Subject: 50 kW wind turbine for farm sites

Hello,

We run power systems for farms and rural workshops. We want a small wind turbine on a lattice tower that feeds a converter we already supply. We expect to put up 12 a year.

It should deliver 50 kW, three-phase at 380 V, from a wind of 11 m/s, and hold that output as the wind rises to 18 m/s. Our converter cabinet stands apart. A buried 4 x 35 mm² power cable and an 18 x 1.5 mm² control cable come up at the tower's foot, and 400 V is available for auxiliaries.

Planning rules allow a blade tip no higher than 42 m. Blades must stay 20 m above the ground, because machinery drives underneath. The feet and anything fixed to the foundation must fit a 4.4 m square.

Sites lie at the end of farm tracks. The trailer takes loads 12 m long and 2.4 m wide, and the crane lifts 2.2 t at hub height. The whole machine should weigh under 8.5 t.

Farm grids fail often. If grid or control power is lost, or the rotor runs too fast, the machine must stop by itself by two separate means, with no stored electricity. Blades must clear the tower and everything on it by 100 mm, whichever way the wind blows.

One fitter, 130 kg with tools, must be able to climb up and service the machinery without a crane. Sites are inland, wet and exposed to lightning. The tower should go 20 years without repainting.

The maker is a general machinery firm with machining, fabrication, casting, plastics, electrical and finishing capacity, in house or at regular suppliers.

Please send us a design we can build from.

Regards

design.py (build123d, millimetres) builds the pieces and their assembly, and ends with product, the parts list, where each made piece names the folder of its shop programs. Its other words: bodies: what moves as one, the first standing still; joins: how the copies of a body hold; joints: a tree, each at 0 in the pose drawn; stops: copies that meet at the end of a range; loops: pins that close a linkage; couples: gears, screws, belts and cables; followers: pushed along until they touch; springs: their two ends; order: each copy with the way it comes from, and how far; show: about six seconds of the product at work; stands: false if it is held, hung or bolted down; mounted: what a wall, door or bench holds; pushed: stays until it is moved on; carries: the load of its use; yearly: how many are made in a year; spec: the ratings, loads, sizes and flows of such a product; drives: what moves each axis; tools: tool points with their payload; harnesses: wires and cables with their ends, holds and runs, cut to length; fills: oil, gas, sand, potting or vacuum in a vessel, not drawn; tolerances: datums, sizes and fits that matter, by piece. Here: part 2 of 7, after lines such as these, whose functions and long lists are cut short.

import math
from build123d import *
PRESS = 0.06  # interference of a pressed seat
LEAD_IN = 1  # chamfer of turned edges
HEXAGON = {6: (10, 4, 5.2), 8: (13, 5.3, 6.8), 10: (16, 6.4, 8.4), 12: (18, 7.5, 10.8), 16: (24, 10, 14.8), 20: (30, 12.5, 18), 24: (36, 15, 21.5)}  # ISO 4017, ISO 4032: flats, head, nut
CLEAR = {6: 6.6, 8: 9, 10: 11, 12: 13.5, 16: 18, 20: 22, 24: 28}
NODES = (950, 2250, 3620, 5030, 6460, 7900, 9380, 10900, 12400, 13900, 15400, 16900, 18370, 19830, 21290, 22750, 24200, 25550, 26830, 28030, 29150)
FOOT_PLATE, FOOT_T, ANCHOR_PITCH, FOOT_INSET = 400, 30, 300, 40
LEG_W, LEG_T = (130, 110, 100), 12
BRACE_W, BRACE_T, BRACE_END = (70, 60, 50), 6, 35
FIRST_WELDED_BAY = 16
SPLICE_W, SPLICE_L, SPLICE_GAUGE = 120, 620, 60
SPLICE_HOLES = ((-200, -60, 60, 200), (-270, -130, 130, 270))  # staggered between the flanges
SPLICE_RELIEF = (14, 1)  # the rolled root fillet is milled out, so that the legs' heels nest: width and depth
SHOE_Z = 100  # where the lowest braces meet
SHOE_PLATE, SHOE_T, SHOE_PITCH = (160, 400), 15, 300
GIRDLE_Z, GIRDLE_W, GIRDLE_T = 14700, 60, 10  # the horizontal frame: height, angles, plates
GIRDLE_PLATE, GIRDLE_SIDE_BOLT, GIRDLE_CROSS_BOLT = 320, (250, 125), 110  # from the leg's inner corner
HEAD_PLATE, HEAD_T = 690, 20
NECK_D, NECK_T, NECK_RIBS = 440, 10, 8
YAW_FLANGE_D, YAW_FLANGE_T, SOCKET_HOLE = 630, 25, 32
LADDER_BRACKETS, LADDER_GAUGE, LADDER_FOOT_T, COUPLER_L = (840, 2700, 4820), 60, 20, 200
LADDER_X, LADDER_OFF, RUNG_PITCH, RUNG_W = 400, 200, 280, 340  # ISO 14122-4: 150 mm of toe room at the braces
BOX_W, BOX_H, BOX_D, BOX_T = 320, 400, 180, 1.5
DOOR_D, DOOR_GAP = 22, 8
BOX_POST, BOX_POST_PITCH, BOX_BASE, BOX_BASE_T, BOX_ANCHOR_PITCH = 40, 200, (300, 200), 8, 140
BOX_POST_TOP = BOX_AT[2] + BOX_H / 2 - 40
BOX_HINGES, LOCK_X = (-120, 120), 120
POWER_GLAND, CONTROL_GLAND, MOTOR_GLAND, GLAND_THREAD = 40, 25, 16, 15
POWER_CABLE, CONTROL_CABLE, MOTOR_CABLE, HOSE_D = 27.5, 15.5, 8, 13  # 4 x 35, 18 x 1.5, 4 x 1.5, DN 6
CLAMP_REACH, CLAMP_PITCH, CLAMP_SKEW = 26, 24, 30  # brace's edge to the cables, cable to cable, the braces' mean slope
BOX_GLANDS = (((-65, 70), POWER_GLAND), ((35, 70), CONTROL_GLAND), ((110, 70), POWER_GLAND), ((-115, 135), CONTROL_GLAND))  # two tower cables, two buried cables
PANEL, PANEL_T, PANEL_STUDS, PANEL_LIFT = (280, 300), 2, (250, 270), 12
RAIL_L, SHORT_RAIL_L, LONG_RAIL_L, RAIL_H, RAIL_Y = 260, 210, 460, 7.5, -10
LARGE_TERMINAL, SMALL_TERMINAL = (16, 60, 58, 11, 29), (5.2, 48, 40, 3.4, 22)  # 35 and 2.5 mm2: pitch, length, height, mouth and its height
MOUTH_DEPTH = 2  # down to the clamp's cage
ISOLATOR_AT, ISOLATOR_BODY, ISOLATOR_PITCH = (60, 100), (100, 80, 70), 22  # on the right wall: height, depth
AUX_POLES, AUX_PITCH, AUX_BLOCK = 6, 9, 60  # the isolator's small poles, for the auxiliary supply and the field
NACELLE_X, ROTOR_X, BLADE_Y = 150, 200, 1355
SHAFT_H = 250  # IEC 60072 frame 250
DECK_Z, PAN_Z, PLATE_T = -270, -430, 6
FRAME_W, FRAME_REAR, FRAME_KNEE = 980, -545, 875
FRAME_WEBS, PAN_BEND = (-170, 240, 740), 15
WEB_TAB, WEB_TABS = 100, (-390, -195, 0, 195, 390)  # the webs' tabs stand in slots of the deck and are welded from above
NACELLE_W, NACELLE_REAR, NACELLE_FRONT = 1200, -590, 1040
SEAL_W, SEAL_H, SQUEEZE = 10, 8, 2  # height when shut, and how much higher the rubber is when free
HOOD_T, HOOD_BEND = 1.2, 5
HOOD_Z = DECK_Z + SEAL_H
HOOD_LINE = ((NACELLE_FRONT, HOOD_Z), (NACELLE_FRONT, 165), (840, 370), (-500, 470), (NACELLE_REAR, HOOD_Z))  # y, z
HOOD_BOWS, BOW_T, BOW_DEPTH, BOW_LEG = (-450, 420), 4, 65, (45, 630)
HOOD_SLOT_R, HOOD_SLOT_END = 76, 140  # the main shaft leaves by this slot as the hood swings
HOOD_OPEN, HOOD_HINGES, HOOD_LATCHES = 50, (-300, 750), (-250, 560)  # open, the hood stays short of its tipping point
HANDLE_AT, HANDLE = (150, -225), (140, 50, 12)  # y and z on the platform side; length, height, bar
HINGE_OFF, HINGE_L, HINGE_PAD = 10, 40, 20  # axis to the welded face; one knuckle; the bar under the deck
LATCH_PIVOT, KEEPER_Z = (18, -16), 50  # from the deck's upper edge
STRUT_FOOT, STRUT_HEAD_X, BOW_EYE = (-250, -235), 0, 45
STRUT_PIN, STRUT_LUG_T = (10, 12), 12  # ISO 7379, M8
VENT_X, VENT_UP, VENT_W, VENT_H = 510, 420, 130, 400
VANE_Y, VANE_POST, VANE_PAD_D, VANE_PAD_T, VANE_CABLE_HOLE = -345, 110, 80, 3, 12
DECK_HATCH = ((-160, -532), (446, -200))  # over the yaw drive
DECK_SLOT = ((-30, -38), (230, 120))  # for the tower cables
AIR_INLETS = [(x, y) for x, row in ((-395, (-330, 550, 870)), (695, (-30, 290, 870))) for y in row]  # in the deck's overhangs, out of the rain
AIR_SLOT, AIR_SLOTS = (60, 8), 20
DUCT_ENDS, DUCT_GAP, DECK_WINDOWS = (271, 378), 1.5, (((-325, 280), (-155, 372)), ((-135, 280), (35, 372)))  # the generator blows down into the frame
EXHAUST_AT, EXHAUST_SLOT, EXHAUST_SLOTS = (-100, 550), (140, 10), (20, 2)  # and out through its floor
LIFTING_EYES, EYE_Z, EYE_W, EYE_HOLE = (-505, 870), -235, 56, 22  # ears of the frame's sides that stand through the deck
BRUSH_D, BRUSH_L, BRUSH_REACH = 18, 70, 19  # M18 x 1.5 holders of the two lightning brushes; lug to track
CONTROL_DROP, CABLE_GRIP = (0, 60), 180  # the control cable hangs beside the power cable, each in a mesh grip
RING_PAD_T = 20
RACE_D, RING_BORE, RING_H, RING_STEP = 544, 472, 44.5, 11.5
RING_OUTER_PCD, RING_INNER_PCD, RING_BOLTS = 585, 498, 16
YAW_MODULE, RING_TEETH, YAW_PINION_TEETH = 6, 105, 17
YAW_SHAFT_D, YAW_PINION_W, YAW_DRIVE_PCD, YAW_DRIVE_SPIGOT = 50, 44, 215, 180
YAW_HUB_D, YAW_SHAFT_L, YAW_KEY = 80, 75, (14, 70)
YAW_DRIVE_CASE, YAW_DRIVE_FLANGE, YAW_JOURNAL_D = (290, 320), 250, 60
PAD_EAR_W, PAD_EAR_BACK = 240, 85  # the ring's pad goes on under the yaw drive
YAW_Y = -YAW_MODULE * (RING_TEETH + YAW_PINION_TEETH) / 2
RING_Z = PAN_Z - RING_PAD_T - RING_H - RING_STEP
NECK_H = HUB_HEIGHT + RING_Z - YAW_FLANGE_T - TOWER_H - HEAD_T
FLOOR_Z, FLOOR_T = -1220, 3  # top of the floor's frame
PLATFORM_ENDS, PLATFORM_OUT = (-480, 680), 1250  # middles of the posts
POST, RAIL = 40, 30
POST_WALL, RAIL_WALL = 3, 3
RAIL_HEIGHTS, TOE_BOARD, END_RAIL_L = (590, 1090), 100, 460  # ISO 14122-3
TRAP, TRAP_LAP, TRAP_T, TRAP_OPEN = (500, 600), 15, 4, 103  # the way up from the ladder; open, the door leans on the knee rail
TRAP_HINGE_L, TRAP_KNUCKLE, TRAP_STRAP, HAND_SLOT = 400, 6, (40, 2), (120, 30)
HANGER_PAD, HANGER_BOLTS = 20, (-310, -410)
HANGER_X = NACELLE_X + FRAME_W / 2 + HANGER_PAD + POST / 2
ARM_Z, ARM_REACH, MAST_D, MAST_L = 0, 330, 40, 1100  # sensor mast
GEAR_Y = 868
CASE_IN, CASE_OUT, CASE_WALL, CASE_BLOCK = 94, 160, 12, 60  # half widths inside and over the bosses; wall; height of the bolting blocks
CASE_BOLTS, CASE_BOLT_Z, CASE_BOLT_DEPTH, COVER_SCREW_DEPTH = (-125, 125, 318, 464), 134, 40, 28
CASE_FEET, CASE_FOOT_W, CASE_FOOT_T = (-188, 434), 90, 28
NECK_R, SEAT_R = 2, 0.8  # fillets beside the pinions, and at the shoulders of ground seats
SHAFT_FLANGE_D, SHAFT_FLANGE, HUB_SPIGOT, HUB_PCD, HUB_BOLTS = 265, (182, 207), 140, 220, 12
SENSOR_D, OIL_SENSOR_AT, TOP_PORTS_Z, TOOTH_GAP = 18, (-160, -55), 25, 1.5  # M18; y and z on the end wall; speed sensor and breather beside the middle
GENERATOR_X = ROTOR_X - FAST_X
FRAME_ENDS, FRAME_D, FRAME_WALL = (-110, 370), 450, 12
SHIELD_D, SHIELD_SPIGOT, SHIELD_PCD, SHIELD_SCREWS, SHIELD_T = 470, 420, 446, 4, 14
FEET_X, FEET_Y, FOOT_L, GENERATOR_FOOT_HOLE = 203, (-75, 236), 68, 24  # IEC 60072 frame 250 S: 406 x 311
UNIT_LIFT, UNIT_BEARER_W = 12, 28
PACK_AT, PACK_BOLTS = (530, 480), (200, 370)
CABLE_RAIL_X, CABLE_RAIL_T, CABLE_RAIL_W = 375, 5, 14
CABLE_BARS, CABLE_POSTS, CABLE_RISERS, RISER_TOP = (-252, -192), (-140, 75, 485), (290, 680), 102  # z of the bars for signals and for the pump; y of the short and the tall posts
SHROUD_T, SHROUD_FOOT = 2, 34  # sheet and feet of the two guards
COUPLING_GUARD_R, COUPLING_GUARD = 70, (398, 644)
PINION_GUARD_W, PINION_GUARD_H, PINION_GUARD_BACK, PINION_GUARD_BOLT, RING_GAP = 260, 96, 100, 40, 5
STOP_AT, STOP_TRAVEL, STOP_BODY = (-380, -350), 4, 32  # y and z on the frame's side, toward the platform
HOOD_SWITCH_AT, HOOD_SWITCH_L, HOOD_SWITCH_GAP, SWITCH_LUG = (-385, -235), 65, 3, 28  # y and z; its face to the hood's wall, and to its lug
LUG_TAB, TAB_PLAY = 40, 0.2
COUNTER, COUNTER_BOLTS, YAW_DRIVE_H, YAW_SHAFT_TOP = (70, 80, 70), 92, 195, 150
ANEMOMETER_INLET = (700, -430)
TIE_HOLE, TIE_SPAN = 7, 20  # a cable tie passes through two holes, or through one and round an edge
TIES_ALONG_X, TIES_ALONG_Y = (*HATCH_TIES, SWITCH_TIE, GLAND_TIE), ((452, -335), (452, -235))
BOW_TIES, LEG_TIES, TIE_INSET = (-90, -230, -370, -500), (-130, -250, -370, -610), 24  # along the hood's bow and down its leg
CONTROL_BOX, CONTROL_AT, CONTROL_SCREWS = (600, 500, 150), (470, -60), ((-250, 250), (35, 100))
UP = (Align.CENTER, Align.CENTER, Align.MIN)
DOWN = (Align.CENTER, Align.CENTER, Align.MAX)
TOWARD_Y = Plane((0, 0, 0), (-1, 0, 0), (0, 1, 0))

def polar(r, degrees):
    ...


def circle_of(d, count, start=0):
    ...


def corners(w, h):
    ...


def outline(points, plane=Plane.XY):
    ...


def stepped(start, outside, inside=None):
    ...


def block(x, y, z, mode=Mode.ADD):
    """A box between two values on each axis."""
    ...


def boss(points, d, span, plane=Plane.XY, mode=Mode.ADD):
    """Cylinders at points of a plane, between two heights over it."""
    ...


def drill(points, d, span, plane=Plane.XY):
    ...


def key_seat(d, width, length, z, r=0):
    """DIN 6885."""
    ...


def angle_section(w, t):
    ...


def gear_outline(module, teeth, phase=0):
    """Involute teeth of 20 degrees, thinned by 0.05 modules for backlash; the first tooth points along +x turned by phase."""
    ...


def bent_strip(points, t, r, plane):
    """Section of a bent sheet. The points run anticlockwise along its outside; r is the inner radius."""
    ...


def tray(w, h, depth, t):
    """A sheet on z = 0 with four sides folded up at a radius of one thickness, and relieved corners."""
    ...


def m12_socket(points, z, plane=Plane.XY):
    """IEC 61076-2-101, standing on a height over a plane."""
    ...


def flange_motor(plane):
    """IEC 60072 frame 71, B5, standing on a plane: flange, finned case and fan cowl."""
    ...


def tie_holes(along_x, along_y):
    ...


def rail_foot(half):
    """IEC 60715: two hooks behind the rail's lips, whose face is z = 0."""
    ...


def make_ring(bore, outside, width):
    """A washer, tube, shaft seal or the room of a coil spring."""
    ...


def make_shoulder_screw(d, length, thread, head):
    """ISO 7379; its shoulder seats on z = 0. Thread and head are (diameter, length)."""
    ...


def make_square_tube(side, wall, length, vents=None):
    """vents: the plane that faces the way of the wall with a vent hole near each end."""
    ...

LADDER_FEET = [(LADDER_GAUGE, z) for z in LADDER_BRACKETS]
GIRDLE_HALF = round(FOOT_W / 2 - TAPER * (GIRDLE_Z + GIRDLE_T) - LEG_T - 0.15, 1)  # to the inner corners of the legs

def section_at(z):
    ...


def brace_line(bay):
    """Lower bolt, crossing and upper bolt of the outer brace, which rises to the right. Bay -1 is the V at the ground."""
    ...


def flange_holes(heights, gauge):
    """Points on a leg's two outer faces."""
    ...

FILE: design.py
def make_splice_angle():
    with BuildPart() as splice:
        extrude(outline(angle_section(SPLICE_W, LEG_T)), SPLICE_L / 2, both=True)
        wide, deep = SPLICE_RELIEF
        block((LEG_T - deep, LEG_T + wide), (LEG_T - deep, LEG_T + wide), (-SPLICE_L / 2, SPLICE_L / 2), Mode.SUBTRACT)
        for face, points in flange_holes(SPLICE_HOLES, SPLICE_GAUGE + LEG_T):
            drill(points, CLEAR[20], (-LEG_T, 0), face)
    return splice.part


def angle_bar(w, span, holes):
    """An angle along x, its flat flange on z = 0 and its standing flange at +y; the bolts lie on the x axis, from 0 to span. The ends are sawn at 45 degrees, to clear the next face."""
    heel = (w + BRACE_T) / 2
    with BuildPart() as bar:
        extrude(outline([(heel - y, z) for y, z in angle_section(w, BRACE_T)], Plane.YZ.offset(-BRACE_END)), span + 2 * BRACE_END)
        for x, inward in ((-BRACE_END, 1), (span + BRACE_END, -1)):
            split(bisect_by=Plane((x, 0, 0), z_dir=(inward, 0, -1)), keep=Keep.TOP)
        if holes:
            drill([(x, 0) for x in holes], CLEAR[16], (0, BRACE_T))
    return bar.part


def make_brace(bay):
    """The same piece serves outside and inside the face."""
    low, crossing, top = brace_line(bay)
    span = round((top - low).length)
    holes = sorted({0, round((crossing - low).length), span}) if bay < FIRST_WELDED_BAY else [0] * (bay == FIRST_WELDED_BAY)
    return angle_bar(BRACE_W[section_at(NODES[bay + 1])], span, holes)


def make_brace_spacer():
    return make_ring(CLEAR[16], 45, LEG_T)


def make_foot_plate():
    with BuildPart() as plate:
        with BuildSketch():
            RectangleRounded(FOOT_PLATE, FOOT_PLATE, 25)
        extrude(amount=FOOT_T)
        drill(corners(ANCHOR_PITCH, ANCHOR_PITCH), CLEAR[24], (0, FOOT_T))
    return plate.part


def make_shoe_plate():
    with BuildPart() as plate:
        with BuildSketch():
            RectangleRounded(*SHOE_PLATE, 20)
        extrude(amount=SHOE_T)
        drill(circle_of(SHOE_PITCH, 2, 90), CLEAR[24], (0, SHOE_T))
    return plate.part


def make_shoe_lug():
    """It leans with the face, between the two braces of the V."""
    foot = SHOE_T + 0.6 - SHOE_Z
    with BuildPart() as lug:
        extrude(outline([(-60, foot), (60, foot), (35, 40), (-35, 40)]), LEG_T)
        Hole(CLEAR[16] / 2)
    return lug.part


def make_girdle_plate():
    """Welded into the leg's corner; beyond the leg it stands back from the inner braces."""
    seat, back = LEG_W[1] - LEG_T, GIRDLE_SIDE_BOLT[1] - 40
    edge = [(seat, 0), (seat + back, back), (GIRDLE_PLATE, back), (GIRDLE_PLATE, 2 * back)]
    with BuildPart() as plate:
        extrude(outline([(0, 15), (15, 0), *edge, *[(y, x) for x, y in edge[::-1]]]), GIRDLE_T)
        drill([GIRDLE_SIDE_BOLT, GIRDLE_SIDE_BOLT[::-1], (GIRDLE_CROSS_BOLT, GIRDLE_CROSS_BOLT)], CLEAR[16], (0, GIRDLE_T))
    return plate.part


GIRDLE_SIDE = round(2 * (GIRDLE_HALF - GIRDLE_SIDE_BOLT[0]))
GIRDLE_CROSS = 2 * round((GIRDLE_HALF - GIRDLE_CROSS_BOLT) * math.sqrt(2))
GIRDLE_GLANDS = (((0, 110), POWER_GLAND), ((0, 175), CONTROL_GLAND))


def make_girdle_side():
    return angle_bar(GIRDLE_W, GIRDLE_SIDE, [0, GIRDLE_SIDE])


def make_girdle_cross():
    return angle_bar(GIRDLE_W, GIRDLE_CROSS, [0, GIRDLE_CROSS / 2, GIRDLE_CROSS])


def make_cable_plate():
    """It parts the two cross members and holds the lower ends of the hanging cables."""
    with BuildPart() as plate:
        with BuildSketch():
            with Locations((0, 70)):
                RectangleRounded(140, 280, 30)
        extrude(amount=GIRDLE_T)
        Hole(CLEAR[16] / 2)
        for at, thread in GIRDLE_GLANDS:
            drill([at], thread + 0.4, (0, GIRDLE_T))  # EN 62444 gland holes
    return plate.part


def make_cable_clamp():
    """A girder clip with a band for each cable. The brace's edge lies along x; the bands stand upright on the sloping brace."""
    band = Plane((0, 0, CLAMP_REACH), (*polar(1, -CLAMP_SKEW), 0), (*polar(1, 90 - CLAMP_SKEW), 0))
    with BuildPart() as clamp:
        block((-12, 12), (-6, 6), (-22, 14))
        for x, cable in ((0, POWER_CABLE), (-CLAMP_PITCH, CONTROL_CABLE)):
            boss([(x, 0)], cable + 4, (-10, 10), band)
            drill([(x, 0)], cable, (-20, 20), band)
        block((-12, 12), (-BRACE_T / 2, BRACE_T / 2), (-22, 0), Mode.SUBTRACT)
    return clamp.part


def make_head_plate():
    with BuildPart() as plate:
        with BuildSketch():
            RectangleRounded(HEAD_PLATE, HEAD_PLATE, 20)
            Circle(NECK_D / 2 - 40, mode=Mode.SUBTRACT)
        extrude(amount=HEAD_T)
    return plate.part


def make_tower_neck():
    return make_ring(NECK_D - 2 * NECK_T, NECK_D, NECK_H)


def make_neck_rib():
    reach = (YAW_FLANGE_D - NECK_D) / 2 - 6
    with BuildPart() as rib:
        extrude(outline([(12, 0), (reach + 25, 0), (reach, NECK_H), (12, NECK_H), (0, NECK_H - 12), (0, 12)], Plane.XZ), 5, both=True)
    return rib.part


def make_yaw_flange():
    """A socket reaches the bolts of the slewing ring's inner ring through the holes between the ribs, as the nacelle is yawed."""
    with BuildPart() as flange:
        revolve(stepped(0, [(YAW_FLANGE_D, YAW_FLANGE_T)], [(NECK_D - 4 * NECK_T, YAW_FLANGE_T)]), Axis.Z)
        drill(circle_of(RING_OUTER_PCD, RING_BOLTS, 180 / RING_BOLTS), CLEAR[12], (0, YAW_FLANGE_T))
        drill(circle_of(RING_INNER_PCD, NECK_RIBS, 180 / NECK_RIBS), SOCKET_HOLE, (0, YAW_FLANGE_T))
    return flange.part


def make_ladder(length, top=False):
    """A fall-arrest rail with rungs to both sides and three brackets, in the leg's coordinates. It ends in the coupler that is bolted to the next length, or in the runner's end stop."""
    rail = (-LADDER_OFF - 32, -LADDER_OFF)
    with BuildPart() as ladder:
        if not top:
            block((LADDER_X - 30, LADDER_X + 30), (rail[0] + 8, rail[1] + 5), (length - COUPLER_L / 2, length + COUPLER_L / 2))
            with BuildSketch(Plane.YZ.offset(LADDER_X)):
                with Locations(*[(rail[1] - 12, length + side * COUPLER_L / 4) for side in (-1, 1)]):
                    RegularPolygon(HEXAGON[10][0] / 2, 6, major_radius=False)
            extrude(amount=30 + HEXAGON[10][1], both=True)
            block((LADDER_X - 25, LADDER_X + 25), rail, (0, length + COUPLER_L), Mode.SUBTRACT)
        block((LADDER_X - 25, LADDER_X + 25), rail, (1, length - 1))
        block((LADDER_X - 22, LADDER_X + 22), (rail[0] + 3, rail[1] - 3), (0, length), Mode.SUBTRACT)
        block((LADDER_X - 8, LADDER_X + 8), (rail[0], rail[0] + 3), (0, length), Mode.SUBTRACT)
        if top:
            block((LADDER_X - 30, LADDER_X + 30), (rail[0] - 20, rail[1]), (length - 30, length))
        with Locations(*[(LADDER_X + side * (RUNG_W / 4 + 12), rail[1] - 10, z) for z in range(RUNG_PITCH // 2, length, RUNG_PITCH) for side in (-1, 1)]):
            Box(RUNG_W / 2 - 24, 20, 12)
        heel, knee = LADDER_GAUGE - 28, LADDER_GAUGE + 28
        bracket = [(heel, 0), (knee + 12, 0), (knee + 12, 12 - LADDER_OFF), (LADDER_X + 25, 12 - LADDER_OFF), (LADDER_X + 25, -LADDER_OFF), (knee, -LADDER_OFF), (knee, -LADDER_FOOT_T), (heel, -LADDER_FOOT_T)]
        for z in LADDER_BRACKETS:
            extrude(outline(bracket, Plane.XY.offset(z)), 30, both=True)
        drill(LADDER_FEET, 16, (0, LADDER_FOOT_T), Plane.XZ)
    return ladder.part


# ================================================================ foot box: origin in the middle of its back, y up, z toward the door
BOX_FLOOR = Plane.XZ.offset(BOX_H / 2)
BOX_SIDE = Plane.YZ.offset(BOX_W / 2)
EARTH_STUD, EARTH_NUT_H, LUG_T = (40, 140), 9.2, 2  # in the floor


def make_foot_box():
    with BuildPart() as box:
        tray(BOX_W, BOX_H, BOX_D, BOX_T)
        for at, thread in BOX_GLANDS:
            drill([at], thread + 0.3, (-BOX_T, 0), BOX_FLOOR)  # EN 62444 gland holes
        drill([EARTH_STUD], CLEAR[8], (-BOX_T, 0), BOX_FLOOR)
        drill([ISOLATOR_AT], 22.5, (-BOX_T, 0), BOX_SIDE)  # IEC 60947-5-1, 22 mm hole
    return box.part


def make_box_door():
    with BuildPart() as door:
        tray(BOX_W, BOX_H, DOOR_D, BOX_T)
        drill([(-LOCK_X, 0)], 22.5, (0, BOX_T))
    return door.part


def make_edge_gasket(w, h, lip, bevel=0):
    """An edge profile that sits on a box's rim; a bevel clears the bends of a lid."""
    with BuildPart() as gasket:
        with BuildSketch():
            Rectangle(w, h)
        extrude(amount=lip)
        if bevel:
            chamfer(gasket.edges().group_by(Axis.Z)[-1], bevel)
        with BuildSketch():
            Rectangle(w - 2 * BOX_T, h - 2 * BOX_T)
        extrude(amount=-6)
        Box(w - 12, h - 12, 2 * lip + 12, mode=Mode.SUBTRACT)
    return gasket.part


def make_box_post():
    return make_square_tube(BOX_POST, POST_WALL, BOX_POST_TOP - BOX_BASE_T)


def make_post_plug():
    with BuildPart() as plug:
        for inset, height in ((0.5, 3), (POST_WALL - 0.02, -15)):
            with BuildSketch():
                RectangleRounded(BOX_POST - 2 * inset, BOX_POST - 2 * inset, 2 * POST_WALL - inset)
            extrude(amount=height)
        Box(BOX_POST - 10, BOX_POST - 10, 15, align=DOWN, mode=Mode.SUBTRACT)
    return plug.part


def make_box_base():
    with BuildPart() as base:
        with BuildSketch():
            RectangleRounded(*BOX_BASE, 15)
        extrude(amount=BOX_BASE_T)
        drill(circle_of(BOX_ANCHOR_PITCH, 2, 90), CLEAR[12], (0, BOX_BASE_T))
    return base.part


CAM_Z = -DOOR_D - DOOR_GAP - 20  # from the door's face


def make_lock_housing():
    """Quarter-turn lock, M22 x 1.5; z = 0 is the door's face."""
    with BuildPart() as housing:
        revolve(stepped(CAM_Z + 2, [(22, 0), (28, 5)], [(14.1, 5)]), Axis.Z)
    return housing.part


def make_lock_spindle():
    with BuildPart() as spindle:
        boss([(0, 0)], 14, (CAM_Z, 0))
        block((-4, 4), (-4, 4), (CAM_Z - 3.5, 5))
        drill([(0, 0)], 6, (CAM_Z - 4, CAM_Z + 12))
    return spindle.part


def make_lock_cam():
    with BuildPart() as cam:
        ramp = [(12, -4), (12, -SQUEEZE - 0.5), (5, 0)]  # it draws the door onto its gasket
        extrude(outline([*ramp, *[(-y, z) for y, z in ramp[::-1]]], Plane.YZ.offset(-9)), BOX_W / 2 - LOCK_X + 4)
        Box(8, 8, 4, align=DOWN, mode=Mode.SUBTRACT)
    return cam.part


def make_keeper():
    """The bar that a latch or cam pulls on."""
    with BuildPart() as keeper:
        block((0, 12), (-15, 15), (-10, 0))
    return keeper.part


def make_isolator():
    """Side-operated load switch with three large and six small poles on one shaft; z = 0 is the wall's inner face."""
    length, depth, width = ISOLATOR_BODY
    poles = [k * ISOLATOR_PITCH - width / 2 for k in (-1, 0, 1)]
    small = [-width - (k + 0.5) * AUX_PITCH for k in range(AUX_POLES)]
    with BuildPart() as switch:
        Box(*ISOLATOR_BODY, align=DOWN)
        Box(AUX_BLOCK, AUX_BLOCK, width + AUX_POLES * AUX_PITCH, align=DOWN)
        boss([(0, 0)], 22, (0, 8))
        drill([(0, 0)], 12.1, (-30, 8))
        for side in (-1, 1):
            drill([(0, z) for z in small], SMALL_TERMINAL[3], (side * AUX_BLOCK / 2, side * (AUX_BLOCK / 2 - MOUTH_DEPTH)), Plane.YZ)
            drill([(side * 3 * AUX_BLOCK / 8, z) for z in small], 5, (-AUX_BLOCK / 2, -AUX_BLOCK / 4), Plane.XZ)
            drill([(0, z) for z in poles], LARGE_TERMINAL[3], (side * length / 2, side * (length / 2 - MOUTH_DEPTH)), Plane.YZ)
            drill([(side * 3 * length / 8, z) for z in poles], 10, (-depth / 2, -depth / 4), Plane.XZ)
    return switch.part


def make_isolator_shaft():
    with BuildPart() as shaft:
        boss([(0, 0)], 12, (-28, 10))
        block((-4, 4), (-4, 4), (10, 26))
    return shaft.part


def make_isolator_handle():
    with BuildPart() as handle:
        Cylinder(28, 6, align=UP)
        with BuildSketch(Plane.XY.offset(6)):
            SlotOverall(66, 14)
        extrude(amount=20)
        Box(8 - PRESS, 8 - PRESS, 16, align=UP, mode=Mode.SUBTRACT)
        drill([(20, 16)], 8, (-7, 7), Plane.XZ)  # for a padlock
    return handle.part


def make_panel_stud():
    return make_ring(6, 14, PANEL_LIFT)


def rail_screws(length, y=0):
    """In the rail's last slots."""
    return [(side * 25 * (length // 25 - 1) / 2, y) for side in (-1, 1)]


def make_panel(size, studs, rail, rows):
    with BuildPart() as panel:
        with BuildSketch():
            RectangleRounded(*size, 5)
        extrude(amount=PANEL_T)
        drill(corners(*studs), CLEAR[6], (0, PANEL_T))
        drill([at for y in rows for at in rail_screws(rail, y)], 3.3, (0, PANEL_T))
    return panel.part


def make_box_panel():
    return make_panel(PANEL, PANEL_STUDS, RAIL_L, [RAIL_Y])


def make_terminals(poles, pitch, length, height, mouth, mouth_z):
    """A row of screw terminals between two end clamps, on an IEC 60715 foot; z = 0 is the face of the rail's lips."""
    half = poles * pitch / 2
    with BuildPart() as strip:
        block((-half, half), (-length / 2, length / 2), (-4, height))
        chamfer(strip.edges().filter_by(Axis.X).group_by(Axis.Z)[-1], length / 6)
        block((-half - 8, half + 8), (-22, 22), (0, 28))
        rail_foot(half + 8)
        row = [pitch * (k + 0.5) - half for k in range(poles)]
        for side in (-1, 1):
            drill([(x, mouth_z) for x in row], mouth, (side * length / 2, side * (length / 2 - MOUTH_DEPTH)), Plane.XZ)
            drill([(x, side * length / 4) for x in row], 0.6 * pitch, (height - 6, height))
    return strip.part


def make_din_rail(length):
    """IEC 60715, 35 x 7.5, along x."""
    half = [(13.5, 0), (13.5, 6.5), (17.5, 6.5), (17.5, 7.5), (12.5, 7.5), (12.5, 1)]
    with BuildPart() as rail:
        extrude(outline([*half, *[(-y, z) for y, z in half[::-1]]], Plane.YZ), length / 2, both=True)
        with BuildSketch():
            with GridLocations(25, 0, length // 25, 1):
                SlotOverall(15, 5.3)
        extrude(amount=1, mode=Mode.SUBTRACT)
    return rail.part


# ================================================================ nacelle frame, in the nacelle's coordinates
UNDER_DECK = DECK_Z - PLATE_T
FRAME_NOSE = FRAME_KNEE + UNDER_DECK - PAN_Z
NOSE_GAP = PLATE_T * math.cos(math.radians(45))
PAN_LINE = [(FRAME_REAR, UNDER_DECK), (FRAME_REAR, PAN_Z), (FRAME_KNEE, PAN_Z), (FRAME_NOSE - NOSE_GAP, UNDER_DECK - NOSE_GAP)]
FRAME_INSIDE = FRAME_W - 2 * PLATE_T
LEFT, RIGHT = NACELLE_X - NACELLE_W / 2, NACELLE_X + NACELLE_W / 2
BEARER_T = -SHAFT_H - DECK_Z
PAN_GLANDS = (((0, 0), POWER_GLAND), (CONTROL_DROP, CONTROL_GLAND))
YAW_DRIVE_HOLES = corners(*polar(YAW_DRIVE_PCD, 22.5))
YAW_DRIVE_BOLTS = [(x, YAW_Y + y) for x, y in YAW_DRIVE_HOLES]
LOW_EAR, BRUSH_Y = (0, RING_Z - YAW_FLANGE_T / 2), GEAR_Y + sum(SHAFT_FLANGE) / 2
PACK_SCREWS = [(PACK_AT[0] + x, PACK_AT[1] + y) for x, y in corners(*PACK_BOLTS)]
COUPLING_GUARD_SCREWS = [(side * (COUPLING_GUARD_R + SHROUD_FOOT - 14), sum(COUPLING_GUARD) / 2) for side in (-1, 1)]  # from the fast axis
PINION_GUARD_SCREWS = [(side * (PINION_GUARD_W / 2 + SHROUD_FOOT - 14), PINION_GUARD_BOLT) for side in (-1, 1)]  # from the pinion's axis


def make_frame_pan():
    """Rear wall, floor and sloping nose in one."""
    floor = (PAN_Z, PAN_Z + PLATE_T)
    with BuildPart() as pan:
        extrude(bent_strip(PAN_LINE, PLATE_T, PAN_BEND, Plane.YZ.offset(NACELLE_X)), FRAME_INSIDE / 2, both=True)
        drill([(0, YAW_Y)], YAW_DRIVE_SPIGOT + 0.5, floor)
        drill(YAW_DRIVE_BOLTS, CLEAR[12], floor)
        with BuildSketch(Plane.XY.offset(PAN_Z)):
            with Locations(EXHAUST_AT):
                with GridLocations(2 * EXHAUST_SLOT[1], EXHAUST_SLOT[0] + 2 * EXHAUST_SLOT[1], *EXHAUST_SLOTS):
                    SlotOverall(*EXHAUST_SLOT, rotation=90)
        extrude(amount=PLATE_T, mode=Mode.SUBTRACT)
        drill([(x, YAW_Y + y) for x, y in PINION_GUARD_SCREWS], 6, floor)
        for at, thread in PAN_GLANDS:
            drill([at], thread, floor)  # tapped for EN 62444 glands
    return pan.part


def make_frame_side(button=False):
    """With two eyes for the shackles that lift the nacelle. The ear below takes a fitter's lanyard on the platform's side, and the yaw brush on the other."""
    eyes = [(y, EYE_Z) for y in LIFTING_EYES]
    with BuildPart() as side:
        extrude(outline([(FRAME_REAR, UNDER_DECK), (FRAME_REAR, PAN_Z), (FRAME_KNEE, PAN_Z), (FRAME_NOSE, UNDER_DECK)], Plane.YZ), PLATE_T)
        fillet(side.edges().filter_by(Axis.X).group_by(Axis.Z)[0], PAN_BEND + PLATE_T)
        for y in LIFTING_EYES:
            block((0, PLATE_T), (y - EYE_W / 2, y + EYE_W / 2), (UNDER_DECK, EYE_Z))
        boss(eyes, EYE_W, (0, PLATE_T), Plane.YZ)
        drill(eyes, EYE_HOLE, (0, PLATE_T), Plane.YZ)
        block((0, PLATE_T), (-EYE_W / 2, EYE_W / 2), (LOW_EAR[1], PAN_Z))
        boss([LOW_EAR], EYE_W, (0, PLATE_T), Plane.YZ)
        drill([LOW_EAR], EYE_HOLE if button else BRUSH_D, (0, PLATE_T), Plane.YZ)
        if button:
            drill([STOP_AT], 22.5, (0, PLATE_T), Plane.YZ)  # IEC 60947-5-1, 22 mm hole
    return side.part


def make_frame_web():
    with BuildPart() as web:
        with BuildSketch(Plane.XZ) as plate:
            Rectangle(FRAME_INSIDE, UNDER_DECK - PAN_Z - PLATE_T, align=(Align.CENTER, Align.MIN))
            chamfer(plate.vertices(), 12)
            with Locations(*[(x, 0) for x in WEB_TABS]):
                Rectangle(WEB_TAB, UNDER_DECK - PAN_Z - PLATE_T / 2, align=(Align.CENTER, Align.MIN))
        extrude(amount=PLATE_T / 2, both=True)
    return web.part


def make_deck():
    plate = (UNDER_DECK, DECK_Z)
    with BuildPart() as deck:
        block((LEFT, RIGHT), (NACELLE_REAR, NACELLE_FRONT), plate)
        with BuildSketch(Plane.XY.offset(DECK_Z)):
            for (x0, y0), (x1, y1) in (DECK_HATCH, DECK_SLOT, *DECK_WINDOWS):
                with Locations((x0, y0)):
                    RectangleRounded(x1 - x0, y1 - y0, 25, align=Align.MIN)
            with Locations(*AIR_INLETS):
                with GridLocations(0, 2 * AIR_SLOT[1], 1, AIR_SLOTS):
                    SlotOverall(*AIR_SLOT)
            with Locations(*[(NACELLE_X + x, y) for x in WEB_TABS for y in FRAME_WEBS]):
                Rectangle(WEB_TAB + TAB_PLAY, PLATE_T + TAB_PLAY)
            with Locations(*[(NACELLE_X + side * (FRAME_W - PLATE_T) / 2, y) for side in (-1, 1) for y in LIFTING_EYES]):
                Rectangle(PLATE_T + TAB_PLAY, EYE_W + TAB_PLAY)
            with Locations((RIGHT - HOOD_T - HOOD_SWITCH_GAP - SWITCH_LUG - PLATE_T / 2, HOOD_SWITCH_AT[0])):
                Rectangle(PLATE_T + TAB_PLAY, LUG_TAB + TAB_PLAY)
        extrude(amount=-PLATE_T, mode=Mode.SUBTRACT)
        drill([(GENERATOR_X + x, y) for x, y in COUPLING_GUARD_SCREWS], 6, plate)
        drill([*((ROTOR_X - x, GEAR_Y + z) for x, z in CASE_FOOT_POINTS), *((GENERATOR_X + x, -z) for x, z in GENERATOR_FEET)], CLEAR[20], plate)  # under the bearers' threads
        drill([ANEMOMETER_INLET], MOTOR_GLAND, plate)
        drill(tie_holes(TIES_ALONG_X, TIES_ALONG_Y), TIE_HOLE, plate)
    return deck.part


def make_ring_pad():
    """One plate carries the slewing ring and the yaw drive, and keeps their centres apart."""
    with BuildPart() as pad:
        with BuildSketch():
            Circle(RACE_D / 2 - 2)
            RectangleRounded(PAD_EAR_W, PAD_EAR_BACK - YAW_Y, 25, align=(Align.CENTER, Align.MAX))
            Circle(RING_BORE / 2 - 11, mode=Mode.SUBTRACT)
        extrude(amount=RING_PAD_T)
        drill(circle_of(RING_INNER_PCD, RING_BOLTS), 12, (0, RING_PAD_T))
        drill(YAW_DRIVE_BOLTS, CLEAR[12], (0, RING_PAD_T))
        drill([(0, YAW_Y)], YAW_HUB_D + 10, (0, RING_PAD_T))
    return pad.part


def make_gearbox_bearer():
    with BuildPart() as bearer:
        Box(CASE_FOOT_W, 2 * CASE_OUT, BEARER_T, align=UP)
        drill(circle_of(2 * CASE_BOLT_Z, 2, 90), 20, (0, BEARER_T))
    return bearer.part


def make_generator_bearer():
    with BuildPart() as bearer:
        Box(2 * FEET_X + FOOT_L, FOOT_L, BEARER_T, align=UP)
        drill(circle_of(2 * FEET_X, 2), 20, (0, BEARER_T))
    return bearer.part


def make_unit_bearer(w, h):
    """A frame on the deck that gives four M8 screws their length of thread."""
    with BuildPart() as bearer:
        with BuildSketch():
            RectangleRounded(w + UNIT_BEARER_W, h + UNIT_BEARER_W, UNIT_BEARER_W / 2)
            RectangleRounded(w - UNIT_BEARER_W, h - UNIT_BEARER_W, UNIT_LIFT / 2, mode=Mode.SUBTRACT)
        extrude(amount=UNIT_LIFT)
        drill(corners(w, h), 8, (0, UNIT_LIFT))
    return bearer.part


def make_control_bearer():
    return make_unit_bearer(*(far - near for near, far in CONTROL_SCREWS[::-1]))


def make_pack_bearer():
    return make_unit_bearer(*PACK_BOLTS)


def make_hinge_pad():
    """A bar from hinge to hinge, which also stiffens the deck's slotted edge."""
    with BuildPart() as pad:
        block((0, HINGE_PAD), (HOOD_HINGES[0] - HINGE_PAD / 2, HOOD_HINGES[1] + HINGE_L + HINGE_PAD / 2), (-HINGE_PAD, 0))
    return pad.part


def make_strut_lug():
    foot = DECK_Z - STRUT_FOOT[1]
    with BuildPart() as lug:
        extrude(outline([(-30, foot), (30, foot), (14, 14), (-14, 14)], Plane.XZ), STRUT_LUG_T / 2, both=True)
        drill([(0, 0)], 8, (-STRUT_LUG_T, STRUT_LUG_T), Plane.XZ)
    return lug.part


def make_switch_lug():
    """Tapped M18 x 1 for the hood switch; a tab in the deck sets the switch's gap."""
    foot = DECK_Z - HOOD_SWITCH_AT[1]
    with BuildPart() as lug:
        extrude(outline([(-32, foot), (32, foot), (16, 18), (-16, 18)]), PLATE_T)
        block((-LUG_TAB / 2, LUG_TAB / 2), (foot - PLATE_T, foot), (0, PLATE_T))
        Hole(SENSOR_D / 2)
    return lug.part


def make_cable_rail():
    """Two bars on posts, to which the cables are tied; two posts go on up, to the valves and to the speed sensor."""
    half = CABLE_RAIL_W / 2
    posts = [*((y, CABLE_BARS[1] + half) for y in CABLE_POSTS), *((y, RISER_TOP) for y in CABLE_RISERS)]
    with BuildPart() as rail:
        with BuildSketch(Plane.YZ) as plate:
            with Locations(*[(CABLE_POSTS[0], z) for z in CABLE_BARS]):
                Rectangle(CABLE_RISERS[1] - CABLE_POSTS[0], CABLE_RAIL_W, align=(Align.MIN, Align.CENTER))
            for y, top in posts:
                with Locations((y, DECK_Z)):
                    Rectangle(2 * CABLE_RAIL_W, top - DECK_Z, align=(Align.CENTER, Align.MIN))
            fillet(plate.vertices().filter_by_position(Axis.Y, DECK_Z + 1, RISER_TOP + 1), 4)
        extrude(amount=CABLE_RAIL_T / 2, both=True)
    return rail.part


def make_shaft_apron():
    """Welded to the deck's front edge, it closes the hood's slot under the main shaft. Origin on the rotor axis."""
    with BuildPart() as apron:
        block((-HOOD_SLOT_R - 20, HOOD_SLOT_END + 20), (0, 3), (UNDER_DECK, 0))
        drill([(0, 0)], 2 * HOOD_SLOT_R - 6, (-3, 0), Plane.XZ)
    return apron.part


def make_brush_lug():
    """It stands on the apron, under the rim of the main shaft's flange."""
    reach = BRUSH_Y - NACELLE_FRONT - 3
    with BuildPart() as lug:
        extrude(outline([(-32, -reach), (32, -reach), (16, 18), (-16, 18)]), PLATE_T)
        Hole(BRUSH_D / 2)
    return lug.part


def make_brush():
    """A sprung copper-graphite brush in a screw-in holder; z = 0 is its track."""
    seat = BRUSH_REACH + PLATE_T
    with BuildPart() as brush:
        revolve(stepped(0, [(12, 4), (BRUSH_D, BRUSH_L)]), Axis.Z)
        with BuildSketch(Plane.XY.offset(seat)):
            RegularPolygon(12, 6, major_radius=False)
        extrude(amount=10)
    return brush.part


def make_air_duct():
    """Rear wall and sides of the box that the generator's outlets blow into; origin on the generator's axis."""
    half, (rear, front) = SHIELD_D / 2 + DUCT_GAP + SHROUD_T, DUCT_ENDS
    with BuildPart() as duct:
        extrude(bent_strip([(-half, front), (-half, rear), (half, rear), (half, front)], SHROUD_T, SHROUD_T, Plane.XY), DECK_Z)
        drill([(0, 0)], FRAME_D + 2 * DUCT_GAP, (rear, rear + SHROUD_T), TOWARD_Y)
    return duct.part


def make_duct_front():
    half = SHIELD_D / 2 + 10
    with BuildPart() as front:
        block((-half, half), (0, SHROUD_T), (DECK_Z, 0))
        drill([(0, 0)], SHIELD_D + 2 * DUCT_GAP, (0, SHROUD_T), TOWARD_Y)
    return front.part


# ================================================================ yaw gear
def make_slewing_outer_ring():
    with BuildPart() as ring:
        extrude(gear_outline(YAW_MODULE, RING_TEETH), RING_H)
        Hole(RACE_D / 2 + 0.05)
        drill(circle_of(RING_OUTER_PCD, RING_BOLTS, 180 / RING_BOLTS), 12, (0, 25))
    return ring.part


def make_slewing_inner_ring():
    with BuildPart() as ring:
        revolve(stepped(0, [(RACE_D, RING_H)], [(RING_BORE, RING_H)]), Axis.Z)
        drill(circle_of(RING_INNER_PCD, RING_BOLTS), CLEAR[12], (0, RING_H))
    return ring.part


YAW_SHAFT_END = RING_Z + 1 - PAN_Z - PLATE_T  # from the gearmotor's face


def make_yaw_gearmotor():
    """Double worm gear on its output flange, with the motor lying along +x."""
    worm = Plane.YZ.shift_origin((0, 70, 105))
    with BuildPart() as unit:
        revolve(stepped(-5, [(YAW_DRIVE_SPIGOT, 0), (YAW_DRIVE_FLANGE, 30)]), Axis.Z)
        with BuildSketch(Plane.XY.offset(30)):
            RectangleRounded(*YAW_DRIVE_CASE, 40)
        extrude(amount=YAW_DRIVE_H - 30)
        fillet(unit.edges().group_by(Axis.Z)[-1], 12)
        boss([(0, 0)], 130, (-YAW_DRIVE_CASE[0] / 2 - 6, 215), worm)
        flange_motor(worm.offset(215))
        block((260, 350), (25, 115), (140, 205))
        drill([(0, 0)], YAW_JOURNAL_D + 0.1, (-5, YAW_SHAFT_TOP))
        drill([(0, 0)], 14, (YAW_SHAFT_TOP, YAW_DRIVE_H))
        drill(circle_of(COUNTER_BOLTS, 2), 6, (YAW_DRIVE_H - 14, YAW_DRIVE_H))
        drill(YAW_DRIVE_HOLES, 12, (0, 24))
    return unit.part


def make_yaw_shaft():
    with BuildPart() as shaft:
        revolve(stepped(YAW_SHAFT_END + 1, [(YAW_SHAFT_D + PRESS, YAW_SHAFT_END + YAW_SHAFT_L), (YAW_JOURNAL_D, YAW_SHAFT_TOP)]), Axis.Z)
        block((-4, 4), (-4, 4), (YAW_SHAFT_TOP - 14, YAW_SHAFT_TOP), Mode.SUBTRACT)
        key_seat(YAW_SHAFT_D, *YAW_KEY, YAW_SHAFT_END + YAW_SHAFT_L / 2)
        drill([(0, 0)], 10, (YAW_SHAFT_END, YAW_SHAFT_END + 26))
    return shaft.part


def make_yaw_pinion():
    with BuildPart() as pinion:
        extrude(gear_outline(YAW_MODULE, YAW_PINION_TEETH), YAW_PINION_W)
        boss([(0, 0)], YAW_HUB_D, (0, YAW_SHAFT_L))
        fillet(pinion.edges().filter_by(lambda edge: edge.is_closed).sort_by(Axis.Z)[0], NECK_R)
        chamfer(pinion.edges().sort_by(Axis.Z)[-1], LEAD_IN)
        keyed_bore(pinion, YAW_SHAFT_D, YAW_KEY[0], YAW_SHAFT_L)
    return pinion.part


def make_pinion_washer():
    return make_ring(CLEAR[10], YAW_SHAFT_D + 15, 6)


PINION_GUARD_SIDE = [(PINION_GUARD_W / 2, 0), (PINION_GUARD_W / 2, PINION_GUARD_H - SHROUD_T), (PINION_GUARD_W / 2 + SHROUD_FOOT, PINION_GUARD_H - SHROUD_T)]
PINION_GUARD_LINE = [*[(-y, z) for y, z in PINION_GUARD_SIDE[::-1]], *PINION_GUARD_SIDE]
RING_ROOM = YAW_MODULE * (RING_TEETH + 2) / 2 + RING_GAP
PINION_GUARD_FRONT = [round(-YAW_Y - math.sqrt(r**2 - (PINION_GUARD_W / 2 - 10)**2)) for r in (RING_ROOM, RACE_D / 2 + RING_GAP)]  # beside the teeth, and over them


def make_pinion_guard():
    """A trough under the pinion, shut at the rear and cut to the slewing ring in front; x points to the tower's axis."""
    t, half, back = SHROUD_T, PINION_GUARD_W / 2, -PINION_GUARD_BACK
    low, high = PINION_GUARD_FRONT
    with BuildPart() as guard:
        extrude(bent_strip(PINION_GUARD_LINE, t, t, Plane.YZ.offset(back + 3 * t)), high - back - 3 * t)
        block((low, high), (-half, half), (0, PINION_GUARD_H - RING_PAD_T - RING_STEP + RING_GAP), Mode.SUBTRACT)
        drill([(-YAW_Y, 0)], 2 * RING_ROOM, (0, t))
        extrude(bent_strip([(back, PINION_GUARD_H - t), (back, 0), (0, 0)], t, t, Plane.XZ), half - 3 * t, both=True)
        drill([(y, x) for x, y in PINION_GUARD_SCREWS], CLEAR[6], (PINION_GUARD_H - t, PINION_GUARD_H))
    return guard.part


def make_twist_counter():
    """A geared cam switch on the yaw drive; it opens a contact at two turns of the nacelle each way."""
    with BuildPart() as counter:
        for length, height in ((COUNTER_BOLTS + 18, 4), (COUNTER[0], COUNTER[2])):
            with BuildSketch():
                RectangleRounded(length, COUNTER[1], 8)
            extrude(amount=height)
        fillet(counter.edges().group_by(Axis.Z)[-1], 4)
        m12_socket([(0, COUNTER[2] / 2)], COUNTER[1] / 2, TOWARD_Y)
        drill([(0, 0)], 12.1, (0, 40))
        drill(circle_of(COUNTER_BOLTS, 2), CLEAR[6], (0, 4))
    return counter.part


def make_counter_shaft():
    seat = YAW_SHAFT_TOP - YAW_DRIVE_H
    with BuildPart() as shaft:
        boss([(0, 0)], 12, (seat, 40))
        block((-4, 4), (-4, 4), (seat - 12, seat))
    return shaft.part


# ================================================================ hood
ROOF_SLOPE = math.atan2(HOOD_LINE[3][1] - HOOD_LINE[2][1], HOOD_LINE[2][0] - HOOD_LINE[3][0])
ROOF = Plane.XY.rotated((-math.degrees(ROOF_SLOPE), 0, 0))
REAR_LEAN = math.atan2(HOOD_LINE[3][0] - NACELLE_REAR, HOOD_LINE[3][1] - HOOD_Z)
VENT = Plane(Plane((VENT_X, NACELLE_REAR, HOOD_Z), (1, 0, 0), (0, -math.cos(REAR_LEAN), math.sin(REAR_LEAN))).location * Pos(0, VENT_UP))
VENT_SCREWS = corners(VENT_W - 16, VENT_H - 16)


def roof(y):
    return HOOD_LINE[2][1] + (HOOD_LINE[2][0] - y) * math.tan(ROOF_SLOPE)


VANE_SEAT = Plane(Pos(NACELLE_X, VANE_Y, roof(VANE_Y)) * ROOF.location)


def bow_top(y):
    return roof(y + BOW_T / 2) - HOOD_T / math.cos(ROOF_SLOPE)


STRUT_HEAD = (STRUT_HEAD_X, bow_top(HOOD_BOWS[0]) - BOW_EYE)
STRUT_L = math.dist(STRUT_FOOT, STRUT_HEAD)
BOW_HALF = NACELLE_W / 2 - HOOD_T

HOOD_TIES = [(x, -TIE_INSET) for x in BOW_TIES], [(TIE_INSET - BOW_HALF, z) for z in LEG_TIES]


def make_hood_wrapper():
    """Front, brow, roof and rear wall in one."""
    with BuildPart() as hood:
        extrude(bent_strip(HOOD_LINE, HOOD_T, HOOD_BEND, Plane.YZ.offset(NACELLE_X)), NACELLE_W / 2 - HOOD_T, both=True)
        drill([(ROTOR_X, 0)], 2 * HOOD_SLOT_R, (-NACELLE_FRONT, HOOD_T - NACELLE_FRONT), Plane.XZ)
        block((ROTOR_X - HOOD_SLOT_R, ROTOR_X + HOOD_SLOT_END), (NACELLE_FRONT - HOOD_T, NACELLE_FRONT), (HOOD_Z, 0), Mode.SUBTRACT)
        with Locations(VENT.location):
            Box(VENT_W - 30, VENT_H - 30, 4 * HOOD_T, mode=Mode.SUBTRACT)
        drill(VENT_SCREWS, 3.3, (-2 * HOOD_T, HOOD_T), VENT)
        drill([(0, 0)], VANE_CABLE_HOLE + 8, (-HOOD_T, 0), VANE_SEAT)
    return hood.part


def make_hood_side():
    with BuildPart() as side:
        extrude(outline(list(HOOD_LINE), Plane.YZ), HOOD_T)
        fillet(side.edges().filter_by(Axis.X).sort_by(Axis.Z)[2:], HOOD_BEND + HOOD_T)
    return side.part


def make_hood_bow():
    """A beam under the roof, with the eye for the gas strut and a leg down the hinged side."""
    half, (leg, drop) = BOW_HALF, BOW_LEG
    knee = [(leg - half, -drop), (leg - half, -BOW_DEPTH - leg), (2 * leg - half, -BOW_DEPTH)]
    with BuildPart() as bow:
        extrude(outline([(-half, 0), (-half, -drop), *knee, (half / 2, -BOW_DEPTH), (half, -30), (half, 0)], Plane.XZ), BOW_T / 2, both=True)
        drill([(STRUT_HEAD_X - NACELLE_X, -BOW_EYE)], 8.2, (-BOW_T, BOW_T), Plane.XZ)
        drill(tie_holes(*HOOD_TIES), TIE_HOLE, (-BOW_T, BOW_T), Plane.XZ)
    return bow.part


def make_hood_seal():
    with BuildPart() as seal:
        block((LEFT, RIGHT), (NACELLE_REAR, NACELLE_FRONT), (0, SEAL_H + SQUEEZE))
        block((LEFT + SEAL_W, RIGHT - SEAL_W), (NACELLE_REAR + SEAL_W, NACELLE_FRONT - SEAL_W), (0, SEAL_H + SQUEEZE), Mode.SUBTRACT)
    return seal.part


def make_vent_grille():
    with BuildPart() as grille:
        with BuildSketch():
            RectangleRounded(VENT_W, VENT_H, 6)
            with GridLocations(0, 15, 1, 24):
                SlotOverall(VENT_W - 36, 9, mode=Mode.SUBTRACT)
        extrude(amount=2)
        drill(VENT_SCREWS, 4.5, (0, 2))
    return grille.part


def make_latch_base():
    """Weld-on hook latch: a fork under the deck, with the pivot along y."""
    with BuildPart() as base:
        block((-50, 8), (-14, 14), (-8, -LATCH_PIVOT[1] - PLATE_T))
        block((-25, 8), (-8.1, 8.1), (-8, 12), Mode.SUBTRACT)
        boss([(0, 0)], 6, (-14, 14), Plane.XZ)
    return base.part


def make_latch_hook():
    top = KEEPER_Z - LATCH_PIVOT[1]
    with BuildPart() as hook:
        extrude(outline([(-5, -8), (10, -70), (16, -70), (6, -8), (6, top + 10), (-6, top + 10), (-14, top + 3), (-14, top), (-5, top)], Plane.XZ), 8, both=True)
        drill([(0, 0)], 6.1, (-8, 8), Plane.XZ)
    return hook.part


def make_strut_rod():
    """Gas strut along x, from the eye on the deck."""
    with BuildPart() as rod:
        Cylinder(10, 10)
        boss([(0, 0)], 10, (8, STRUT_L - 60), Plane.YZ)
        Hole(STRUT_PIN[0] / 2)
    return rod.part


def make_strut_tube():
    """Along -x, from the eye on the hood."""
    with BuildPart() as tube:
        Cylinder(10, 10)
        block((-32, 0), (-6, 6), (-4, 4))
        boss([(0, 0)], 22, (-400, -30), Plane.YZ)
        drill([(0, 0)], 10.1, (-400, -40), Plane.YZ)
        Hole(STRUT_PIN[0] / 2)
    return tube.part


def make_strut_pin():
    return make_shoulder_screw(*STRUT_PIN, (8, 13), (16, 7))


def make_hood_handle():
    """A weld-on bow along y that stands out along x."""
    length, height, bar = HANDLE
    with BuildPart() as handle:
        with BuildLine():
            FilletPolyline((0, -length / 2), (height, -length / 2), (height, length / 2), (0, length / 2), radius=2 * bar)
        with BuildSketch(Plane.YZ):
            with Locations((-length / 2, 0)):
                Circle(bar / 2)
        sweep()
    return handle.part


def make_vane_pad():
    with BuildPart() as pad:
        Cylinder(VANE_PAD_D / 2, VANE_PAD_T, align=UP)
        Hole(VANE_CABLE_HOLE / 2)
    return pad.part


def make_vane_post():
    with BuildPart() as post:
        revolve(stepped(0, [(20, VANE_POST)], [(16, VANE_POST)]), Axis.Z)
        split(bisect_by=ROOF.offset(VANE_PAD_T), keep=Keep.TOP)
    return post.part


def make_roof_bush():
    """It snaps into the pad from below, and keeps its edge off the vane's cable."""
    d, top = VANE_CABLE_HOLE, VANE_PAD_T + 2
    with BuildPart() as bush:
        revolve(stepped(-2, [(d + 3, 0), (d, VANE_PAD_T), (d + 1, top)], [(d - 3, top)]), Axis.Z)
        chamfer(bush.edges().group_by(Axis.Z)[-1].sort_by(SortBy.LENGTH)[-1], 1)
    return bush.part


def make_sensor_body(socket, plugged=False):
    """Of the wind vane and the anemometer; its socket clamps on a tube that ends at z = 0."""
    with BuildPart() as body:
        revolve(stepped(-25, [(socket + 10, 10), (26, 45)], [(socket, 0), (0, 15), (8.1, 45)]), Axis.Z)
        if plugged:
            m12_socket([(0, 2)], socket / 2 + 5, TOWARD_Y)
    return body.part


def make_vane():
    with BuildPart() as vane:
        revolve(stepped(15, [(8, 45), (22, 70)]), Axis.Z)
        boss([(0, 58)], 8, (-50, 260), Plane.XZ)
        extrude(outline([(-115, 22), (-255, 8), (-255, 108), (-115, 94)], Plane.YZ), 1, both=True)
    return vane.part


def make_cups():
    with BuildPart() as cups:
        revolve(stepped(15, [(8, 45), (22, 70)]), Axis.Z)
        for turn in (0, 120, 240):
            with Locations(Rot(0, 0, turn) * Pos(0, 0, 60)):
                with Locations(Rot(0, 90, 0)):
                    Cylinder(2.5, 45, align=UP)
                with Locations(Pos(62, -4) * Rot(-90, 0, 0)):
                    Cone(22, 5, 22, align=UP)
                    Cone(20.5, 4, 20.5, align=UP, mode=Mode.SUBTRACT)
    return cups.part


# ================================================================ platform
POST_FOOT, POST_TOP, HANGER_TOP, ARM_L = FLOOR_Z - POST, FLOOR_Z + RAIL_HEIGHTS[1] + RAIL, UNDER_DECK - 5, ARM_REACH + 1.5 * POST
PLATFORM_L, PLATFORM_W = PLATFORM_ENDS[1] - PLATFORM_ENDS[0] - POST, PLATFORM_OUT - HANGER_X - POST  # between the posts
FLOOR_AT = ((HANGER_X + PLATFORM_OUT) / 2, sum(PLATFORM_ENDS) / 2)
TRAP_AXIS_Y = -TRAP[1] / 2 - TRAP_LAP - TRAP_KNUCKLE
ROD_FOOT = FLOOR_Z - 35


def make_hanger_pad():
    with BuildPart() as pad:
        block((0, HANGER_PAD), (-30, 30), (HANGER_BOLTS[1] - 20, HANGER_BOLTS[0] + 20))
        drill([(0, z) for z in HANGER_BOLTS], 12, (0, HANGER_PAD), Plane.YZ)
    return pad.part


def make_hanger():
    """Solid bar, as the whole platform bends it at its bolts."""
    with BuildPart() as hanger:
        Box(POST, POST, HANGER_TOP - POST_FOOT, align=UP)
        drill([(0, z - POST_FOOT) for z in HANGER_BOLTS], CLEAR[12], (-POST, POST), Plane.YZ)
    return hanger.part


def make_corner_post():
    return make_square_tube(POST, POST_WALL, POST_TOP - POST_FOOT)


def make_mast_post():
    return make_square_tube(POST, POST_WALL, ARM_Z - POST - POST_FOOT, Plane.YZ)


def make_mast_arm():
    return make_square_tube(POST, POST_WALL, ARM_L)


def make_long_sill():
    return make_square_tube(POST, POST_WALL, PLATFORM_L, TOWARD_Y)


def make_short_sill():
    return make_square_tube(POST, POST_WALL, PLATFORM_W, Plane.YZ)


def make_long_rail():
    return make_square_tube(RAIL, RAIL_WALL, PLATFORM_L, TOWARD_Y)


def make_short_rail():
    return make_square_tube(RAIL, RAIL_WALL, PLATFORM_W, Plane.YZ)


def make_end_rail():
    """It stops short of the hood."""
    return make_square_tube(RAIL, RAIL_WALL, END_RAIL_L, Plane.YZ)


def make_floor_plate():
    """Its edges are folded up as toe boards; the opening lies abreast of the tower."""
    with BuildPart() as floor:
        tray(PLATFORM_W + POST, PLATFORM_L, TOE_BOARD + FLOOR_T, FLOOR_T)
        with BuildSketch():
            with Locations((0, -FLOOR_AT[1])):
                RectangleRounded(*TRAP, 25)
        extrude(amount=FLOOR_T, mode=Mode.SUBTRACT)
    return floor.part


def make_trapdoor():
    with BuildPart() as door:
        with BuildSketch():
            RectangleRounded(TRAP[0] + 2 * TRAP_LAP, TRAP[1] + 2 * TRAP_LAP, 25)
            with Locations((0, TRAP[1] / 2 - 2 * HAND_SLOT[1])):
                SlotOverall(*HAND_SLOT, mode=Mode.SUBTRACT)
        extrude(amount=TRAP_T)
    return door.part
